We build liquid-cooled 1U servers and need a water block for one LGA 4677 processor.
A machine shop that specialises in liquid cooling will make it, about 1,500 a year.

1. Take 600 W from a 70 x 48 mm lid with 1 l/min of 25% glycol. Lid nowhere over 25 K above incoming coolant. Pressure drop no more than 0.5 bar.
2. Stand no more than 25 mm above the lid, fittings and hoses included, and be no longer than 135 mm without fittings. Both hoses (12.7 mm outside) come from one short end.
3. Take two G1/4 (ISO 228-1) fittings, 18 mm across with 5 mm spigots. Either may be the inlet. Air must leave with the block lying flat.
4. Work at 2 bar, pass a 6 bar test, run with coolant up to 60 °C, and survive dry storage at -20 °C.
5. Fit four sprung M4 studs, 102.5 x 58.4 mm apart. Drawn up fully, each pulls 300 N. Its 5 mm shoulder then ends 6 mm above the lid, in a 30 degree taper, and its tip is at 13 mm.
6. Also fit a second socket family with the same studs 102.5 x 50 mm apart.
7. Snap into the standard carrier: side stops 75.9 mm apart; four latches 10 mm high, 30 to 33 mm either side of the long axis. Latch faces stand 57.95 mm from the centre; hooks reach in to 57.15 and catch 4.7 mm above the lid. A post takes up a 3.5 mm corner at pin 1.
8. Accept our angle bracket in the middle of each long side: 2 mm thick, 19.8 wide, 15 down, 11 inward (corners R4), one M3 screw 31 mm from the long axis. It must look finished without brackets.
9. Weigh no more than 500 g without fittings, hoses and carrier.
10. Come off with hand tools, lifting straight up.
11. Carry a small identity label that does not stand proud.
12. This is a premium part: cooling and tightness come before price. Tooling spend must stay small, and assembly is by hand.

The designer's answer:

## What 600 W asks of the copper

At 1 l/min the coolant warms by 600 / (0.017 kg/s x 3,900) = 9 K. Allowing 3 K for grease and 1.5 K for the copper floor, about 11 K of the 25 K remains for the step from metal to coolant. That step settles the fins.

The finned field is 66 x 46 mm, close to the lid's 70 x 48. Fins are 0.4 mm thick and 3 mm high.

| Gap between fins | Fins | Estimated metal-to-coolant step | Result |
|---|---|---|---|
| 0.8 mm | 55 | 20 K | About 33 K in all: too hot |
| 0.4 mm | 83 | 7 K | About 20 K in all: chosen |

The fine gap gives 83 x 2 x 3 x 46 = 22,900 mm² of fin side. At about 4,600 W/m²K and 85% fin efficiency that carries 90 W/K.

## Getting coolant in under the height limit

A port on top loses at once: a 19.5 mm straight fitting leaves 5.5 mm of the 25 for the block, and the copper floor and fins alone take 6.2. Both ports therefore go in the short end that faces the hoses, 23 mm apart and 10.5 mm up. An 18 mm fitting then spans 1.5 to 19.5 mm of the 20.5 mm height.

| Route through the fins | For | Against |
|---|---|---|
| Lengthwise | Simple chamber | Outlet lands at the far end and needs a return passage |
| Fed from the middle, out both ways | Shorter channels | Extra slotted piece and a joined pair of outlets, for a gain not needed |
| Once across, from side to side | Two like galleries, reversible | Far side of the lid runs warmer |

I take the last. Each port leads through a 7 mm passage and a riser into a gallery along one long side. There are 84 channels: 82 between fins and one at each end. They offer 84 x 0.4 x 3 = 101 mm², so coolant moves at 0.165 m/s. The loss is 12 x 0.0015 x 0.046 x 0.165 / 0.0004² = 0.85 kPa. The velocity head in a gallery is about 0.065 kPa, so the channels should share the flow evenly.

The roofs step upwards: gallery 11.5 mm, riser 15.5, passage 16. Air therefore moves towards the port with the block flat. The fitting's bore tops out lower, at about 13.8 mm, so the flow has to sweep out the last bubble.

## Closing the fin tips

Coolant must not slip over the fins. Acetal pressed straight onto the tips would depend on two machined heights agreeing. A 0.4 mm gap would pass 66.8 x 0.4³ / (84 x 3 x 0.4³) = 27% as much as the channels.

Two rubber plates, 66.2 x 15 x 2 mm, take up that error. Squeezed by a fifth all over, they would push the copper with roughly 1.1 MPa x 1,986 mm² = 2.2 kN. So only a 2 mm land along each long edge presses them, with room to bulge between. Each riser interrupts its outer land for 7 mm; the inner lands are unbroken.

## Holding 6 bar

The copper plate sits flush in a pocket of the top. An 81 x 2 O-ring lies in a groove 2.7 wide and 1.5 deep: 25% squeeze, 3.14 / 4.05 = 78% full. The plate stops hard on the acetal, so the squeeze doesn't depend on torque.

Taken out to the groove's outer wall, the test load is at most 79.7 x 60.7 x 0.6 = 2.9 kN, or about 180 N on average for each of 16 M2.5 screws. They engage 5.05 mm of acetal, in blind holes outside the seal. Ignoring the fins, the 3 mm floor sees about 0.42 x 0.6 x 66² / 3² = 120 MPa between screw lines. Hard-rolled copper yields at about 250.

Acetal shrinks more than copper. From 20 to -20 °C the pocket closes on the plate by about 91.7 x 93e-6 x 40 = 0.34 mm. The 0.25 mm play at each end keeps the pocket clear of the plate. The countersunk screws can't slide, so the acetal round them must give by about 0.16 mm at each end.

## Studs, carrier and brackets

The host's studs are sprung, so the block needs no springs. The well floor is at 5 mm; a 1 mm washer brings the nut's face to 6 mm, level with the shoulder. A conical seat in the nut stops on the stud's taper and fixes the spring travel. The nut is a 14 mm sleeve with a hexagon socket. Its top is at 20 mm, within the block.

Twin 5.5 mm holes serve both socket families. They run into each other, which leaves about 31 mm² under a washer: 300 / 31 = 9.7 MPa on acetal.

Corner reliefs give each carrier hook a ledge at 4.5 mm, with 0.6 mm of overlap when centred. The 75.5 mm width leaves 0.2 mm at each side stop. One corner is cut off by 3.5 mm for the pin 1 post. Recesses in the long sides take the brackets, or plain covers of the same form.

## Choosing the body's material

| Top | Mass of block | Verdict |
|---|---|---|
| Aluminium, same shape | 125 cm³ x 2.7 + 254 = about 590 g | Too heavy, and corrodes beside wetted copper |
| Moulded plastic | Light | Too thick to mould well; tool cost |
| Milled acetal | 125 x 1.41 + 254 = about 430 g | Chosen |

The 254 g is the copper plate, 24.5 cm³ x 8.94 = 219 g, plus about 35 g of small parts.

## Pieces and how they are made

| Piece | Material | Process and what it asks |
|---|---|---|
| Top | Black acetal | Milled in three set-ups; round inside corners, blind holes with room for the tap |
| Cold plate | Copper, nickel plated | Milled with a raised pad, skived into fins, land and contact face finished afterwards; straight parallel fins with no walls beside them |
| Rubber plate, 2 | NBR 70 | Die-cut from sheet; rounded corners |
| Cover, 2 | Aluminium 6061-T6, anodised | Sawn from stock angle, trimmed, countersunk |
| Mounting nut, 4 | Brass, nickel plated | Turned, knurled, tapped, broached; chip room below the hexagon |
| Badge | Plastic film | Die-cut, self-adhesive, in a 0.5 mm pocket |

Bought: O-ring, stainless countersunk screws (M2.5 x 8 and M3 x 8), ISO 7092 washers, fittings with their rings, hose and carrier. NBR suits coolant up to 60 °C.

## Building and fitting it

1. Lay the top upside down; seat the O-ring and rubber plates.
2. Lower the cold plate, fins inward; tighten 16 screws crosswise; test at 6 bar.
3. Fit covers and badge.
4. Add fittings and hoses.
5. Clip the processor into the carrier, grease it and snap the carrier on.
6. Lower the stack over the studs, add washers, and tighten the nuts crosswise.

## Check against the brief

| Need | Verdict |
|---|---|
| 1. Lid within 25 K | To be tested; estimate 20 K |
| 1. Drop within 0.5 bar | To be tested; channels take about 0.01 bar |
| 2. Height 25, length 135 | Met: 20.5 and 118.5 mm |
| 3. Ports, either way round | Met: 8 mm of full thread for a 5 mm spigot |
| 3. Air leaves | To be tested, for the last bubble in the port |
| 4. 2 bar, 6 bar, 60 °C, -20 °C | To be tested |
| 5. Studs | Fit met: 0.25 mm round each shoulder; bending and creep under 300 N to be tested |
| 6. Second family | Met: inner holes 50 mm apart |
| 7. Carrier | Met: 0.2 mm play, at least 0.4 mm hook overlap at either end of it |
| 8. Brackets | Met: recess 20.4 mm wide, covers when unused |
| 9. 500 g | Met: about 430 g |
| 10. Removal | Met: four nuts, one 4 mm key, after the loop is parted |
| 11. Label | Not shown: film and pocket are both 0.5 mm, which leaves nothing for tolerance; the pocket must be cut deeper |
| 12. Price and tooling | Not costed; no moulds, only simple cutting dies |

Trade-offs I accept:
- Channels of 0.4 mm need clean coolant.
- The wall between each stud well and its latch undercut is only 0.8 mm. It holds no coolant.
- The plate's countersinks leave a 0.3 mm rim at its edge, which needs care in handling.
- Fittings stand 5 mm apart, so a thin spanner is needed.
- Nuts and washers come off loose and can be dropped in the server.

design.py (build123d, millimetres) builds the pieces and their assembly, and ends with product, the parts list, where each made piece names the folder of its shop programs. Its other words: bodies: what moves as one, the first standing still; joins: how the copies of a body hold; joints: a tree, each at 0 in the pose drawn; order: each copy with the way it comes from, and how far; show: about six seconds of the product at work; comes_out: pulls right out; prop: only held or worked on; part_of: the larger machine; yearly: how many are made in a year; spec: the ratings, loads, sizes and flows of such a product; tools: tool points with their payload.

FILE: design.py
"""Low-profile water block for an LGA 4677 server processor, installed on its socket."""
import math

from build123d import *


# Top: heights count from the underside, the ports are at -x
LENGTH, WIDTH, HEIGHT = 118.5, 75.5, 20.5
CORNER_R, EDGE = 6, 0.4
STUD_X, STUD_Y, INNER_Y, STUD_HOLE = 51.25, 29.2, 25, 5.5  # LGA 4677 studs; the inner holes are for a second socket family
WELL_D = 9.4
RELIEF_R, RELIEF_Y, RELIEF_TOP = 5, 23.5, 10.5
LEDGE_X, LEDGE_Z, UNDERCUT_X = 57.75, 4.5, 56.75  # ledges for the latches of the LGA 4677 carrier
STEP_X, STEP_Y, PIN_1 = 58.5, 15, 3.5  # step in the far end, and the chamfer that marks pin 1
PORT_Y, PORT_Z = 11.5, 10.5
PORT_D, PORT_PITCH, PORT_DRILL = 13.157, 1.337, 11.8  # G1/4, ISO 228-1
PORT_THREAD, PORT_DEPTH = 10, 12.5  # 8 of full thread and the tap's lead
PASSAGE_D, PASSAGE_Z, PASSAGE_DEPTH = 7, 12.5, 29  # the passage lies high in its port, over the rubber plate
POINT = math.tan(math.radians(31))  # a 118 degree drill's point, per mm of radius

# Cold plate and its screws: its flat face covers the lid of the LGA 4677 package
PLATE_L, PLATE_W, PLATE_R, PLATE_PLAY = 91.2, 72.2, 3, 0.25
PLATE_T = 3
FIN_T, FIN_PITCH, FIN_H, FIN_L, FINS = 0.4, 0.8, 3, 46, 83  # the fins run across the plate
PLINTH_H, PLINTH_RIM = 0.2, 0.1  # stays under the fins when the land is milled after skiving
FIELD_L, FIN_ROOT = (FINS - 1) * FIN_PITCH + FIN_T, PLATE_T + PLINTH_H
FIN_TOP, PLINTH_L, PLINTH_W = FIN_ROOT + FIN_H, FIELD_L + 2 * PLINTH_RIM, FIN_L + 2 * PLINTH_RIM
SCREW_X, SCREW_Y, END_PITCH = 42.5, 33, 20
SCREW_D, SCREW_PITCH, SCREW_L, SCREW_HEAD, SCREW_HOLE = 2.5, 0.45, 8, 4.7, 2.9  # ISO 7046-1 M2.5 x 8
SCREW_TAP, SCREW_DRILL = 5.8, 6.5
HEAD_RIM, HEAD_SINK = 0.4, 0.05
SCREWS = [(s * SCREW_X, y) for s in (-1, 1) for y in (-SCREW_Y, -END_PITCH, 0, END_PITCH, SCREW_Y)]
SCREWS += [(k * SCREW_X / 2, s * SCREW_Y) for s in (-1, 1) for k in (-1, 0, 1)]

# Coolant spreads along a gallery on one side, crosses the fins once and is collected by the gallery on the other
WET_L, WET_W, WET_R, WET_TOP = FIELD_L + 2 * (FIN_PITCH - FIN_T), 52, 3.2, FIN_TOP + 0.2
GALLERY_W, GALLERY_TOP, RISER_L, RISER_TOP = 7, 11.5, 18.5, 15.5  # each gallery rises to its port, so that air leaves
GALLERY_Y, RISER_X, RISER_Y = (WET_W - GALLERY_W) / 2, (GALLERY_W - WET_L) / 2, (WET_W - RISER_L) / 2
SEAT_W, SEAT_Y, RUBBER_T, RUBBER_PLAY = 15.6, 9.3, 2, 0.3  # each rubber plate lies across all channels
RUBBER_L, RUBBER_W, RUBBER_R = WET_L - 2 * RUBBER_PLAY, SEAT_W - 2 * RUBBER_PLAY, WET_R - RUBBER_PLAY
PRESS_W, SEAT_TOP = 2, FIN_TOP + 0.8 * RUBBER_T  # a land squeezes each long edge by a fifth onto the fin tips
BULGE_W, BULGE_TOP = SEAT_W - 2 * PRESS_W, FIN_TOP + RUBBER_T + 0.2  # room for the rubber between the lands
SEAL_L, SEAL_W, SEAL_R, CORD = 77, 58, 5, 2  # centre line of the 81 x 2 O-ring
GROOVE_W, GROOVE_DEPTH = 2.7, 1.5

# Covers and badge
COVER_L, COVER_W, COVER_H, COVER_R = 19.8, 11, 15, 4
RECESS_L, COVER_PLAY = 20.4, 0.2
COVER_T, NOOK_D = 2, 4  # nooks clear the square edges of the cover's leg
COVER_SCREW_Y = 31
COVER_SCREW_D, COVER_SCREW_PITCH, COVER_SCREW_L, COVER_SCREW_HEAD, COVER_HOLE = 3, 0.5, 8, 5.5, 3.4
COVER_TAP, COVER_DRILL = 6.8, 7.6
BADGE, BADGE_R, BADGE_PLAY = 15, 2, 0.2
BADGE_T = 0.5

# Mounting nuts and washers
NUT_D, NUT_EDGE, NUT_KEY = 7.6, 0.3, 4.1  # takes a 4 mm key after plating
NUT_L = 14
STUD_D, STUD_PITCH, NUT_THREAD, KEY_DEPTH, KEY_PILOT, PILOT_DEPTH = 4, 0.7, 8.5, 3.5, 4.2, 4.5  # M4 studs
WASHER_D, WASHER_BORE, WASHER_T = 9, 5.3, 1  # ISO 7092 size 5

# Fittings and hoses
FITTING_D, FITTING_FLATS, FITTING_BASE, FITTING_GRIP, FITTING_L, FITTING_NOSE = 18, 17, 2.5, 12.5, 19.5, 14
SPIGOT_L, FITTING_BORE, HOSE_SEAT = 5, 6.5, 7
RING_BORE, RING_CORD, RING_ROOM_D, RING_ROOM = 13, 1.5, 17, 1.15
HOSE_D, HOSE_BORE, HOSE_R, HOSE_TURN, HOSE_TAIL = 12.7, 7.6, 38, 50, 30

# The server's side: board, LGA 4677 socket, bolster plate, processor and carrier
BOARD_L, BOARD_W, BOARD_T, BOARD_X, BOARD_Y = 166, 128, 1.6, -2, -5
SOCKET, PACKAGE, LID = (82, 61, 2.5), (77.5, 56.5, 1.5), (70, 48, 3)
STACK = SOCKET[2] + PACKAGE[2] + LID[2]
BOLSTER_T, RAIL_L, RAIL_Y, RAIL_D = 1.5, 110, 38.5, 5
WIRE_D, WIRE_X, LOOP_X, LOOP_Y, LOOP_R = 2.2, 61, 10.5, 37, 4
SLOT_X, SLOT_W, TAB_Y, TAB_W, TAB_H = 45, 2.5, 21.5, 5.5, 8
STUD_TOP, SHOULDER_D, SHOULDER_TOP, TAPER = 13, 5, 6, 30  # the shoulder's taper centres the washer and stops the nut
TAPER_H = (SHOULDER_D - STUD_D) / 2 / math.tan(math.radians(TAPER))
WELL_FLOOR = SHOULDER_TOP - WASHER_T  # the block's height under the nut that gives the load springs their full travel
CARRIER_T, LATCH_Y, LATCH_W, LATCH_T, LATCH_H, LATCH_TIP = 1.8, 31.5, 3, 1.2, 10, 0.3
STOP_X, STOP_L, STOP_H, NOTCH_Y, NOTCH_W, NOTCH_DEPTH = 52, 8, 1.2, 23.5, 12, 3
HOOK, LATCH_PLAY, STOP_LEAD = 0.6, 0.2, 0.6

BLOCK_Z = BOARD_T + STACK
CORNERS = [(-1, -1), (1, 1), (1, -1), (-1, 1)]  # in the order of tightening
STUDS = [(sx * STUD_X, sy * STUD_Y) for sx, sy in CORNERS]
ON_BASE = (Align.CENTER, Align.CENTER, Align.MIN)


def relief_centre(wall, start):
    """Centre of the arc by which a relief with its wall at x = wall leaves the end face at y = start."""
    x = wall + RELIEF_R
    return x, start + math.sqrt(RELIEF_R**2 - (x - LENGTH / 2) ** 2)


def countersink(head):
    return head + 2 * (HEAD_RIM + HEAD_SINK)


def blind_hole(*steps):
    """A hole down from z = 0 in steps of (diameter, depth), ending in the drill's point."""
    outline, above = [(0, 0)], 0
    for d, depth in steps:
        outline += [(d / 2, -above), (d / 2, -depth)]
        above = depth
    with BuildPart() as hole:
        with BuildSketch(Plane.XZ):
            Polygon(*outline, (0, -depth - POINT * d / 2), align=None)
        revolve(axis=Axis.Z)
    return hole.part


def make_top():
    screw_hole = blind_hole((SCREW_D, SCREW_TAP), (SCREW_D - SCREW_PITCH, SCREW_DRILL))
    cover_hole = blind_hole((COVER_SCREW_D, COVER_TAP), (COVER_SCREW_D - COVER_SCREW_PITCH, COVER_DRILL))
    passage = blind_hole((PASSAGE_D, PASSAGE_DEPTH))
    with BuildPart() as top:
        with BuildSketch():
            RectangleRounded(LENGTH, WIDTH, CORNER_R)
        extrude(amount=HEIGHT)
        chamfer(top.edges().group_by(Axis.Z)[-1], EDGE)

        # Corner reliefs, each undercut above a ledge
        for wall, start, z0, z1, corners in (
            (LEDGE_X, RELIEF_Y, 0, LEDGE_Z, CORNERS),
            (UNDERCUT_X, RELIEF_Y, LEDGE_Z, RELIEF_TOP, CORNERS),
            (STEP_X, STEP_Y, 0, LEDGE_Z, [(1, -1), (1, 1)]),
        ):
            x, y = relief_centre(wall, start)
            with BuildSketch(Plane.XY.offset(z0)):
                for sx, sy in corners:
                    SlotCenterPoint((sx * x, sy * WIDTH / 2), (sx * x, sy * y), 2 * RELIEF_R)
            extrude(amount=z1 - z0, mode=Mode.SUBTRACT)
        with BuildSketch(), Locations((LEDGE_X, -WIDTH / 2)):
            RegularPolygon(PIN_1, 4)
        extrude(amount=RELIEF_TOP, mode=Mode.SUBTRACT)

        # Wells over the twin stud holes
        with BuildSketch(Plane.XY.offset(WELL_FLOOR)), GridLocations(2 * STUD_X, STUD_Y + INNER_Y, 2, 2):
            SlotCenterToCenter(STUD_Y - INNER_Y, WELL_D, rotation=90)
        extrude(amount=HEIGHT, mode=Mode.SUBTRACT)
        for y in (STUD_Y, INNER_Y):
            with GridLocations(2 * STUD_X, 2 * y, 2, 2):
                Hole(STUD_HOLE / 2)

        # Pocket for the cold plate, with the seal's groove and the screw holes
        with BuildSketch():
            RectangleRounded(PLATE_L + 2 * PLATE_PLAY, PLATE_W + 2 * PLATE_PLAY, PLATE_R + PLATE_PLAY)
        extrude(amount=PLATE_T, mode=Mode.SUBTRACT)
        floor = Plane.XY.offset(PLATE_T)
        with BuildSketch(floor):
            RectangleRounded(SEAL_L + GROOVE_W, SEAL_W + GROOVE_W, SEAL_R + GROOVE_W / 2)
            RectangleRounded(SEAL_L - GROOVE_W, SEAL_W - GROOVE_W, SEAL_R - GROOVE_W / 2, mode=Mode.SUBTRACT)
        extrude(amount=GROOVE_DEPTH, mode=Mode.SUBTRACT)
        with Locations(floor), Locations(*SCREWS):
            add(screw_hole, rotation=(180, 0, 0), mode=Mode.SUBTRACT)

        # Fin chamber, seats of the rubber plates, side galleries and their risers
        with BuildSketch(floor):
            RectangleRounded(WET_L, WET_W, WET_R)
        extrude(amount=WET_TOP - PLATE_T, mode=Mode.SUBTRACT)
        for length, width, x, y, roof in (
            (WET_L, SEAT_W, 0, SEAT_Y, SEAT_TOP),
            (WET_L, BULGE_W, 0, SEAT_Y, BULGE_TOP),
            (WET_L, GALLERY_W, 0, GALLERY_Y, GALLERY_TOP),
            (GALLERY_W, RISER_L, RISER_X, RISER_Y, RISER_TOP),
        ):
            with BuildSketch(floor), Locations((x, -y), (x, y)):
                RectangleRounded(length, width, WET_R)
            extrude(amount=roof - PLATE_T, mode=Mode.SUBTRACT)

        # Ports, and passages from their flat floors to the risers
        with Locations(*[Location((-LENGTH / 2, y, PORT_Z), (0, -90, 0)) for y in (-PORT_Y, PORT_Y)]):
            CounterBoreHole(PORT_DRILL / 2, PORT_D / 2, PORT_THREAD, PORT_DEPTH)
            with Locations((PASSAGE_Z - PORT_Z, 0)):
                add(passage, mode=Mode.SUBTRACT)

        # Recesses for the covers and the badge
        with BuildSketch(Plane.XY.offset(HEIGHT)), GridLocations(0, WIDTH, 1, 2):
            RectangleRounded(RECESS_L, 2 * (COVER_W + COVER_PLAY), COVER_R + COVER_PLAY)
        extrude(amount=-COVER_T, mode=Mode.SUBTRACT)
        with BuildSketch(Plane.XY.offset(HEIGHT)), GridLocations(0, WIDTH, 1, 2):
            Rectangle(RECESS_L, 2 * (COVER_T + COVER_PLAY))
            with GridLocations(RECESS_L - NOOK_D, 2 * (COVER_T + COVER_PLAY), 2, 2):
                Circle(NOOK_D / 2)
        extrude(amount=-COVER_H - COVER_PLAY, mode=Mode.SUBTRACT)
        with Locations((0, -COVER_SCREW_Y, HEIGHT - COVER_T), (0, COVER_SCREW_Y, HEIGHT - COVER_T)):
            add(cover_hole, mode=Mode.SUBTRACT)
        with BuildSketch(Plane.XY.offset(HEIGHT)):
            RectangleRounded(BADGE + 2 * BADGE_PLAY, BADGE + 2 * BADGE_PLAY, BADGE_R + BADGE_PLAY)
        extrude(amount=-BADGE_T, mode=Mode.SUBTRACT)
    return top.part


def make_cold_plate():
    with BuildPart() as plate:
        with BuildSketch():
            RectangleRounded(PLATE_L, PLATE_W, PLATE_R)
        extrude(amount=PLATE_T)
        with Locations(*[Location((x, y, 0), (180, 0, 0)) for x, y in SCREWS]):
            CounterSinkHole(SCREW_HOLE / 2, countersink(SCREW_HEAD) / 2, counter_sink_angle=90)
        with Locations((0, 0, PLATE_T)):
            Box(PLINTH_L, PLINTH_W, PLINTH_H, align=ON_BASE)
        with BuildSketch(Plane.XY.offset(FIN_ROOT)), GridLocations(FIN_PITCH, 0, FINS, 1):
            Rectangle(FIN_T, FIN_L)
        extrude(amount=FIN_H)
    return plate.part


def make_rubber_plate():
    with BuildPart() as rubber:
        with BuildSketch():
            RectangleRounded(RUBBER_L, RUBBER_W, RUBBER_R)
        extrude(amount=RUBBER_T)
    return rubber.part


def make_cover():
    """The origin is the middle of the upper outer edge; the flange points to +y."""
    with BuildPart() as cover:
        with BuildSketch(Plane.YZ) as section:
            Polygon((0, 0), (0, -COVER_H), (COVER_T, -COVER_H), (COVER_T, -COVER_T), (COVER_W, -COVER_T), (COVER_W, 0), align=None)
            chamfer(section.vertices().sort_by_distance((0, 0, 0))[0], EDGE)
        extrude(amount=COVER_L / 2, both=True)
        fillet(cover.edges().filter_by(Axis.Z).group_by(Axis.Y)[-1], COVER_R)
        with Locations((0, WIDTH / 2 - COVER_SCREW_Y)):
            CounterSinkHole(COVER_HOLE / 2, countersink(COVER_SCREW_HEAD) / 2, counter_sink_angle=90)
    return cover.part


def make_badge():
    with BuildPart() as badge:
        with BuildSketch():
            RectangleRounded(BADGE, BADGE, BADGE_R)
        extrude(amount=BADGE_T)
    return badge.part


def make_mounting_nut():
    # A sleeve with a hexagon socket above the thread; the diamond knurl that the lathe rolls on is drawn plain
    pilot = blind_hole((KEY_PILOT, PILOT_DEPTH))
    with BuildPart() as nut:
        Cylinder(NUT_D / 2, NUT_L, align=ON_BASE)
        chamfer(nut.edges().filter_by(GeomType.CIRCLE), NUT_EDGE)
        Hole((STUD_D - STUD_PITCH) / 2)
        Cylinder(STUD_D / 2, NUT_THREAD, align=ON_BASE, mode=Mode.SUBTRACT)
        Cone(SHOULDER_D / 2, STUD_D / 2, TAPER_H, align=ON_BASE, mode=Mode.SUBTRACT)
        with Locations((0, 0, NUT_L)):
            add(pilot, mode=Mode.SUBTRACT)
        with BuildSketch(Plane.XY.offset(NUT_L)):
            RegularPolygon(NUT_KEY / 2, 6, major_radius=False)
        extrude(amount=-KEY_DEPTH, mode=Mode.SUBTRACT)
    return nut.part


def make_screw(d, length, head):
    """Countersunk, with a cross recess; the origin is the middle of the head's top."""
    with BuildPart() as screw:
        with BuildSketch(Plane.XZ):
            Polygon((0, 0), (0, -length), (d / 2, -length), (d / 2, -HEAD_RIM - (head - d) / 2), (head / 2, -HEAD_RIM), (head / 2, 0), align=None)
        revolve(axis=Axis.Z)
        for plane in (Plane.XZ, Plane.YZ):
            with BuildSketch(plane):
                Polygon((-d / 2, 0), (-d / 6, -d / 2), (d / 6, -d / 2), (d / 2, 0), align=None)
            extrude(amount=d / 8, both=True, mode=Mode.SUBTRACT)
    return screw.part


def make_washer():
    with BuildPart() as washer:
        Cylinder(WASHER_D / 2, WASHER_T, align=ON_BASE)
        Hole(WASHER_BORE / 2)
    return washer.part


def make_o_ring():
    """The O-ring along its groove, with the section that it has before it is squeezed."""
    with BuildSketch() as loop:
        RectangleRounded(SEAL_L, SEAL_W, SEAL_R)
    with BuildPart() as seal:
        with BuildSketch(Plane.XZ), Locations((SEAL_L / 2, 0)):
            Circle(CORD / 2)
        sweep(path=loop.wire())
    return seal.part


def make_fitting_ring():
    with BuildPart() as ring:
        Torus((RING_BORE + RING_CORD) / 2, RING_CORD / 2)
    return ring.part


def make_fitting():
    # G1/4 spigot below z = 0; the tapered collar screws onto the base and squeezes the hose onto the barb: one solid
    r, seam = FITTING_D / 2, 0.4
    with BuildPart() as fitting:
        with BuildSketch(Plane.XZ):
            Polygon(
                (FITTING_BORE / 2, -SPIGOT_L), (PORT_D / 2, -SPIGOT_L), (PORT_D / 2, RING_ROOM), (RING_ROOM_D / 2, RING_ROOM), (RING_ROOM_D / 2, 0), (r, 0),
                (r, FITTING_BASE - seam), (r - seam, FITTING_BASE), (r, FITTING_BASE + seam), (r, FITTING_GRIP), (FITTING_NOSE / 2, FITTING_L),
                (HOSE_D / 2, FITTING_L), (HOSE_D / 2, HOSE_SEAT), (HOSE_BORE / 2 + seam, HOSE_SEAT), (HOSE_BORE / 2 + seam, FITTING_L - 3),
                (HOSE_BORE / 2, FITTING_L - 1), (FITTING_BORE / 2, FITTING_L - 1), align=None)
        revolve(axis=Axis.Z)
        with BuildSketch(Plane.XY.offset(FITTING_BASE)), GridLocations(FITTING_FLATS + r, 0, 2, 1):
            Rectangle(r, FITTING_D)  # spanner flats on the collar
        extrude(amount=FITTING_L, mode=Mode.SUBTRACT)
    return fitting.part


def make_hose():
    """Leaves its fitting along -x and bends toward +y."""
    with BuildPart() as hose:
        with BuildLine() as path:
            straight = Line((0, 0), (HOSE_SEAT - FITTING_L, 0))
            bend = JernArc(straight @ 1, straight % 1, HOSE_R, -HOSE_TURN)
            Line(bend @ 1, bend @ 1 + HOSE_TAIL * (bend % 1))
        with BuildSketch(Plane.YZ):
            Circle(HOSE_D / 2)
            Circle(HOSE_BORE / 2, mode=Mode.SUBTRACT)
        sweep(path=path.line)
    return hose.part


def make_carrier():
    # A frame round the processor's lid, below z = 0, with four latches, four side stops and a post at pin 1; its ribs, lever and clips are left off
    inner, side = LEDGE_X + LATCH_PLAY, WIDTH / 2 + LATCH_PLAY
    outer, catch = inner + LATCH_T, LEDGE_Z + LATCH_PLAY
    with BuildPart() as carrier:
        with BuildSketch():
            RectangleRounded(2 * outer, WIDTH + 1, 1)
            Rectangle(LID[0] + 1, LID[1] + 1, mode=Mode.SUBTRACT)
            with Locations(*STUDS):
                Circle(STUD_HOLE / 2, mode=Mode.SUBTRACT)
            with GridLocations(2 * outer, 2 * NOTCH_Y, 2, 2):
                Rectangle(2 * NOTCH_DEPTH, NOTCH_W, mode=Mode.SUBTRACT)
            with GridLocations(2 * LOOP_X, WIDTH, 2, 2):
                Rectangle(2 * LOOP_R + WIRE_D, 2 * NOTCH_DEPTH, mode=Mode.SUBTRACT)
        extrude(amount=-CARRIER_T)

        # A latch: pointed from the front, and with a ramp from its tip to its hook from the side
        with BuildSketch(Plane.YZ.offset(outer)):
            near, far = LATCH_Y - LATCH_W / 2, LATCH_Y + LATCH_W / 2
            Polygon((near, 0), (WIDTH / 2, 0), (far, 2), (far, LATCH_H - 2), (far - 1, LATCH_H), (near + 1, LATCH_H), (near, LATCH_H - 2), align=None)
        extrude(amount=-LATCH_T - LATCH_PLAY - HOOK)
        with BuildSketch(Plane.XZ):
            hook = LEDGE_X - HOOK
            Polygon((hook, 0), (inner, 0), (inner, catch), (hook, catch), align=None)
            Polygon((hook, catch + 1), (outer - LATCH_TIP, LATCH_H), (hook, LATCH_H), align=None)
        extrude(amount=-WIDTH / 2, mode=Mode.SUBTRACT)

        # A side stop with its lead-in
        with BuildSketch(Plane.YZ.offset(STOP_X)):
            Polygon((side, -CARRIER_T), (side + LATCH_T, -CARRIER_T), (side + LATCH_T, STOP_H), (side + STOP_LEAD, STOP_H), (side, STOP_H - STOP_LEAD), align=None)
        extrude(amount=STOP_L / 2, both=True)
        mirror(about=Plane.XZ)
        mirror(about=Plane.YZ)

        # The post fills the block's chamfered corner, and meets a round one if the carrier is reversed
        with BuildSketch(), Locations((inner, -side)):
            Polygon((-PIN_1, 0), (LATCH_T, 0), (LATCH_T, PIN_1), (0, PIN_1), align=None)
        extrude(amount=LEDGE_Z)
    return carrier.part


def make_processor():
    with BuildPart() as processor:
        Box(*PACKAGE, align=ON_BASE)
        with Locations((0, 0, PACKAGE[2])):
            Box(*LID, align=ON_BASE)
    return processor.part


def make_socket():
    with BuildPart() as socket:
        Box(*SOCKET, align=ON_BASE)
    return socket.part

def make_bolster_plate():
    # A steel frame with a wire load spring in a rail along each side; the nuts have drawn the sprung studs up to their stops, where they are drawn rigid
    with BuildPart() as bolster:
        with BuildSketch(Plane.YZ), Locations((-RAIL_Y, RAIL_D / 2)):
            Circle(RAIL_D / 2)
            Rectangle(RAIL_D, RAIL_D / 2, align=(Align.CENTER, Align.MAX))
        extrude(amount=RAIL_L / 2, both=True)
        with Locations((-SLOT_X, -RAIL_Y, RAIL_D), (SLOT_X, -RAIL_Y, RAIL_D)):
            Box(SLOT_W, RAIL_D, RAIL_D, mode=Mode.SUBTRACT)
        with BuildLine(Plane.XY.offset(RAIL_D / 2 + 0.5)) as wire:
            FilletPolyline((-WIRE_X, -LATCH_Y - 2), (-WIRE_X, -RAIL_Y), (WIRE_X - 7, -RAIL_Y), radius=WIRE_D)
        with BuildSketch(Plane(wire.line @ 0, z_dir=wire.line % 0)):
            Circle(WIRE_D / 2)
        sweep(path=wire.line)
        with Locations(*[Location((x, -LOOP_Y, BOLSTER_T - 0.2), (-90, 0, 180)) for x in (-LOOP_X, LOOP_X)]):
            Torus(LOOP_R, WIRE_D / 2, major_angle=180, align=None)
        mirror(about=Plane.XZ)
        with BuildSketch():
            Rectangle(RAIL_L + 3, 2 * RAIL_Y + RAIL_D)
            Rectangle(2 * WIRE_X, 2 * LATCH_Y)
            Rectangle(SOCKET[0] + 1, SOCKET[1] + 1, mode=Mode.SUBTRACT)
        extrude(amount=BOLSTER_T)
        with Locations((BOLSTER_T / 2 - WIRE_X, -TAB_Y)):
            Box(BOLSTER_T, TAB_W, TAB_H, align=ON_BASE)
        with Locations(*STUDS):
            Cylinder(SHOULDER_D / 2, STACK + SHOULDER_TOP, align=ON_BASE)
            Cylinder(STUD_D / 2, STACK + STUD_TOP, align=ON_BASE)
            with Locations((0, 0, STACK + SHOULDER_TOP)):
                Cone(SHOULDER_D / 2, STUD_D / 2, TAPER_H, align=ON_BASE)
    return bolster.part


def make_server_board():
    with BuildPart() as board:
        Box(BOARD_L, BOARD_W, BOARD_T, align=ON_BASE)
    return board.part


if __name__ == "__main__":
    block = Pos(0, 0, BLOCK_Z)
    sides = [block * Rot(0, 0, angle) for angle in (0, 180)]
    ports = [block * Pos(-LENGTH / 2, y, PORT_Z) for y in (-PORT_Y, PORT_Y)]
    rubber, cover, nut, washer = make_rubber_plate(), make_cover(), make_mounting_nut(), make_washer()
    fitting, ring, hose = make_fitting(), make_fitting_ring(), make_hose()
    plate_screw, cover_screw = make_screw(SCREW_D, SCREW_L, SCREW_HEAD), make_screw(COVER_SCREW_D, COVER_SCREW_L, COVER_SCREW_HEAD)
    assembly = Compound(children=[
        block * make_top(),  # Top-1
        block * make_cold_plate(),  # Cold plate-1
        block * Pos(0, 0, PLATE_T + GROOVE_DEPTH / 2) * make_o_ring(),  # O-ring-1
        *[block * Pos(0, y, FIN_TOP) * rubber for y in (-SEAT_Y, SEAT_Y)],  # Rubber plate
        *[block * Pos(x, y, HEAD_SINK) * Rot(180, 0, 0) * plate_screw for x, y in SCREWS],  # Plate screw
        *[side * Pos(0, -WIDTH / 2, HEIGHT) * cover for side in sides],  # Cover
        *[side * Pos(0, -COVER_SCREW_Y, HEIGHT - HEAD_SINK) * cover_screw for side in sides],  # Cover screw
        block * Pos(0, 0, HEIGHT - BADGE_T) * make_badge(),  # Badge-1
        *[block * Pos(x, y, WELL_FLOOR) * washer for x, y in STUDS],  # Washer
        *[block * Pos(x, y, WELL_FLOOR + WASHER_T) * nut for x, y in STUDS],  # Mounting nut
        *[port * Rot(0, -90, 0) * fitting for port in ports],  # Fitting
        *[port * Pos(-RING_ROOM / 2, 0, 0) * Rot(0, -90, 0) * ring for port in ports],  # Fitting ring
        *[port * Pos(-HOSE_SEAT, 0, 0) * hose for port in ports],  # Hose
        block * make_carrier(),  # Carrier-1
        Pos(0, 0, BOARD_T + SOCKET[2]) * make_processor(),  # Processor-1
        Pos(0, 0, BOARD_T) * make_socket(),  # Socket-1
        Pos(0, 0, BOARD_T) * make_bolster_plate(),  # Bolster plate-1
        Pos(BOARD_X, BOARD_Y, 0) * make_server_board(),  # Server board-1
    ])


def copies(name, count):
    return [f"{name}-{k + 1}" for k in range(count)]


def thread(male, d, pitch, z0, z1, x=0, y=0):
    return {"male": male, "d": d, "pitch": pitch, "from": [x, y, z0], "to": [x, y, z1]}


def csk_screw(d, pitch, length, head):
    return {"bought": f"ISO 7046-1 M{d}x{length} countersunk screw, cross recess", "material": "stainless steel 304", "finish": "stainless steel",
            "threads": [thread(True, d, pitch, -HEAD_RIM - (head - d) / 2, -length)]}


NUTS, NUT_TURNS = copies("Mounting nut", 4), 10
UP, DOWN, IN, OUT = [0, 0, 1], [0, 0, -1], [1, 0, 0], [-1, 0, 0]

product = {
    "name": "1U server CPU water block",
    "yearly": 1500,
    "part_of": "liquid-cooled 1U server",
    "pieces": {
        "Top": {"folder": "top", "material": "acetal (POM)", "finish": "black plastic"},
        "Cold plate": {"folder": "cold_plate", "material": "copper", "finish": "nickel"},  # Cu-HCP R290, hard rolled
        "Rubber plate": {"folder": "rubber_plate", "material": "rubber NBR", "finish": "black rubber"},
        "Cover": {"folder": "cover", "material": "aluminium 6061-T6", "finish": "aluminium"},
        "Badge": {"folder": "badge", "material": "PC", "finish": "#3c3d41 plastic"},
        "Mounting nut": {"folder": "nut", "material": "brass C360", "finish": "nickel", "threads": [thread(False, STUD_D, STUD_PITCH, TAPER_H, NUT_THREAD)]},
        "O-ring": {"bought": "O-ring 81 x 2, NBR 70", "material": "rubber NBR", "finish": "black rubber"},
        "Plate screw": csk_screw(SCREW_D, SCREW_PITCH, SCREW_L, SCREW_HEAD),
        "Cover screw": csk_screw(COVER_SCREW_D, COVER_SCREW_PITCH, COVER_SCREW_L, COVER_SCREW_HEAD),
        "Washer": {"bought": "ISO 7092 washer, size 5", "material": "stainless steel 304", "finish": "stainless steel"},
        "Fitting": {"bought": f"G1/4 compression fitting for hose {HOSE_D} x {HOSE_BORE}", "material": "brass C360", "finish": "black paint", "threads": [thread(True, PORT_D, PORT_PITCH, 0, -SPIGOT_L)]},
        "Fitting ring": {"bought": f"O-ring {RING_BORE} x {RING_CORD}, EPDM 70", "material": "rubber EPDM", "finish": "black rubber"},
        "Hose": {"bought": f"EPDM coolant hose {HOSE_D} x {HOSE_BORE}, 10 bar", "material": "rubber EPDM", "finish": "black rubber"},
        "Carrier": {"bought": "LGA 4677 processor carrier", "material": "PC", "finish": "grey plastic"},
        "Processor": {"bought": "LGA 4677 processor 600 W", "prop": True, "material": "copper", "finish": "nickel", "grams": 110},
        "Socket": {"bought": "LGA 4677 socket", "prop": True, "material": "PPS-GF40", "finish": "black plastic"},
        "Bolster plate": {"bought": "LGA 4677 bolster plate with studs and load springs", "prop": True, "material": "stainless steel 304", "finish": "dark grey steel",
                          "threads": [thread(True, STUD_D, STUD_PITCH, STACK + SHOULDER_TOP + TAPER_H, STACK + STUD_TOP, x, y) for x, y in STUDS]},
        "Server board": {"bought": "server mainboard, socket area", "prop": True, "material": "FR4", "finish": "#454c59 plastic"},
    },
    "bodies": {"frame": ["Server board-1"], **{f"nut {k + 1}": [nut] for k, nut in enumerate(NUTS)}},
    "joins": [
        ["Badge-1", "Top-1", "glue"], ["Carrier-1", "Top-1", "snap"],
        ["Hose-1", "Fitting-1", "clamp"], ["Hose-2", "Fitting-2", "clamp"],
        ["Cold plate-1", "Processor-1", "rests"], ["Processor-1", "Socket-1", "rests"],  # greased, and pressed together by the nuts and load springs
        ["Socket-1", "Server board-1", "solder"],
        ["Bolster plate-1", "Server board-1", "rests"],  # screwed through the board to the server's backplate
    ],
    "joints": [{"name": f"nut {k + 1}", "type": "screw", "on": "frame", "moves": f"nut {k + 1}", "at": [x, y, BLOCK_Z], "axis": UP,
                "pitch": STUD_PITCH, "range": [0, NUT_TURNS * 360], "comes_out": True} for k, (x, y) in enumerate(STUDS)],
    "order": [
        *[{"group": f"fitting {k}", "steps": [{"put": [f"Fitting-{k}"]}, {"put": [f"Fitting ring-{k}"], "from": IN, "travel": 10}]} for k in (1, 2)],
        {"group": "block", "steps": [
            {"put": ["Top-1"]},
            {"put": ["O-ring-1", *copies("Rubber plate", 2)], "from": DOWN, "travel": 15},
            {"put": ["Cold plate-1"], "from": DOWN, "travel": 15},
            {"put": copies("Plate screw", len(SCREWS)), "from": DOWN, "travel": 15},
            {"put": [*copies("Cover", 2), "Badge-1"], "from": UP, "travel": 20},
            {"put": copies("Cover screw", 2), "from": UP, "travel": 10},
            *[{"put": [f"@fitting {k}"], "from": OUT, "travel": 10} for k in (1, 2)],
            {"put": copies("Hose", 2), "from": OUT, "travel": 20},
            {"put": ["Carrier-1"], "from": DOWN, "travel": 15},
        ]},
        {"put": ["Server board-1"]},
        {"put": ["Socket-1", "Bolster plate-1"], "from": UP, "travel": 10},
        {"put": ["Processor-1"], "from": UP, "travel": 25},
        {"put": ["@block"], "from": UP, "travel": 25},
        {"put": copies("Washer", 4), "from": UP, "travel": 20},
        {"put": NUTS, "from": UP, "travel": 20},
    ],
    "show": [{"move": {f"nut {k + 1}": NUT_TURNS * 360 for k in range(4)}, "seconds": 2}, *[{"move": {f"nut {k + 1}": 0}, "seconds": 1} for k in range(4)]],
    "spec": {
        "watts": 600,
        "mates": [["Top-1", "G1/4"], ["Mounting nut-1", "M4"]],
        "swap": {"pull": UP, "grip": "Top-1", "tools": True, "undo": NUTS},
        "loop": {"of": "PG25", "lpm": 1, "bar": 2, "drop_bar": 0.5},
        "flows": [{"of": "water", "bar": 2, "in": [-LENGTH / 2, -PORT_Y, BLOCK_Z + PORT_Z], "out": [-LENGTH / 2, PORT_Y, BLOCK_Z + PORT_Z]}],
        "loads": [{"in": "Top-1", "bar": 6}, *[{"on": washer, "newtons": 300, "way": DOWN} for washer in copies("Washer", 4)]],  # test pressure, and the socket's spring load
    },
}
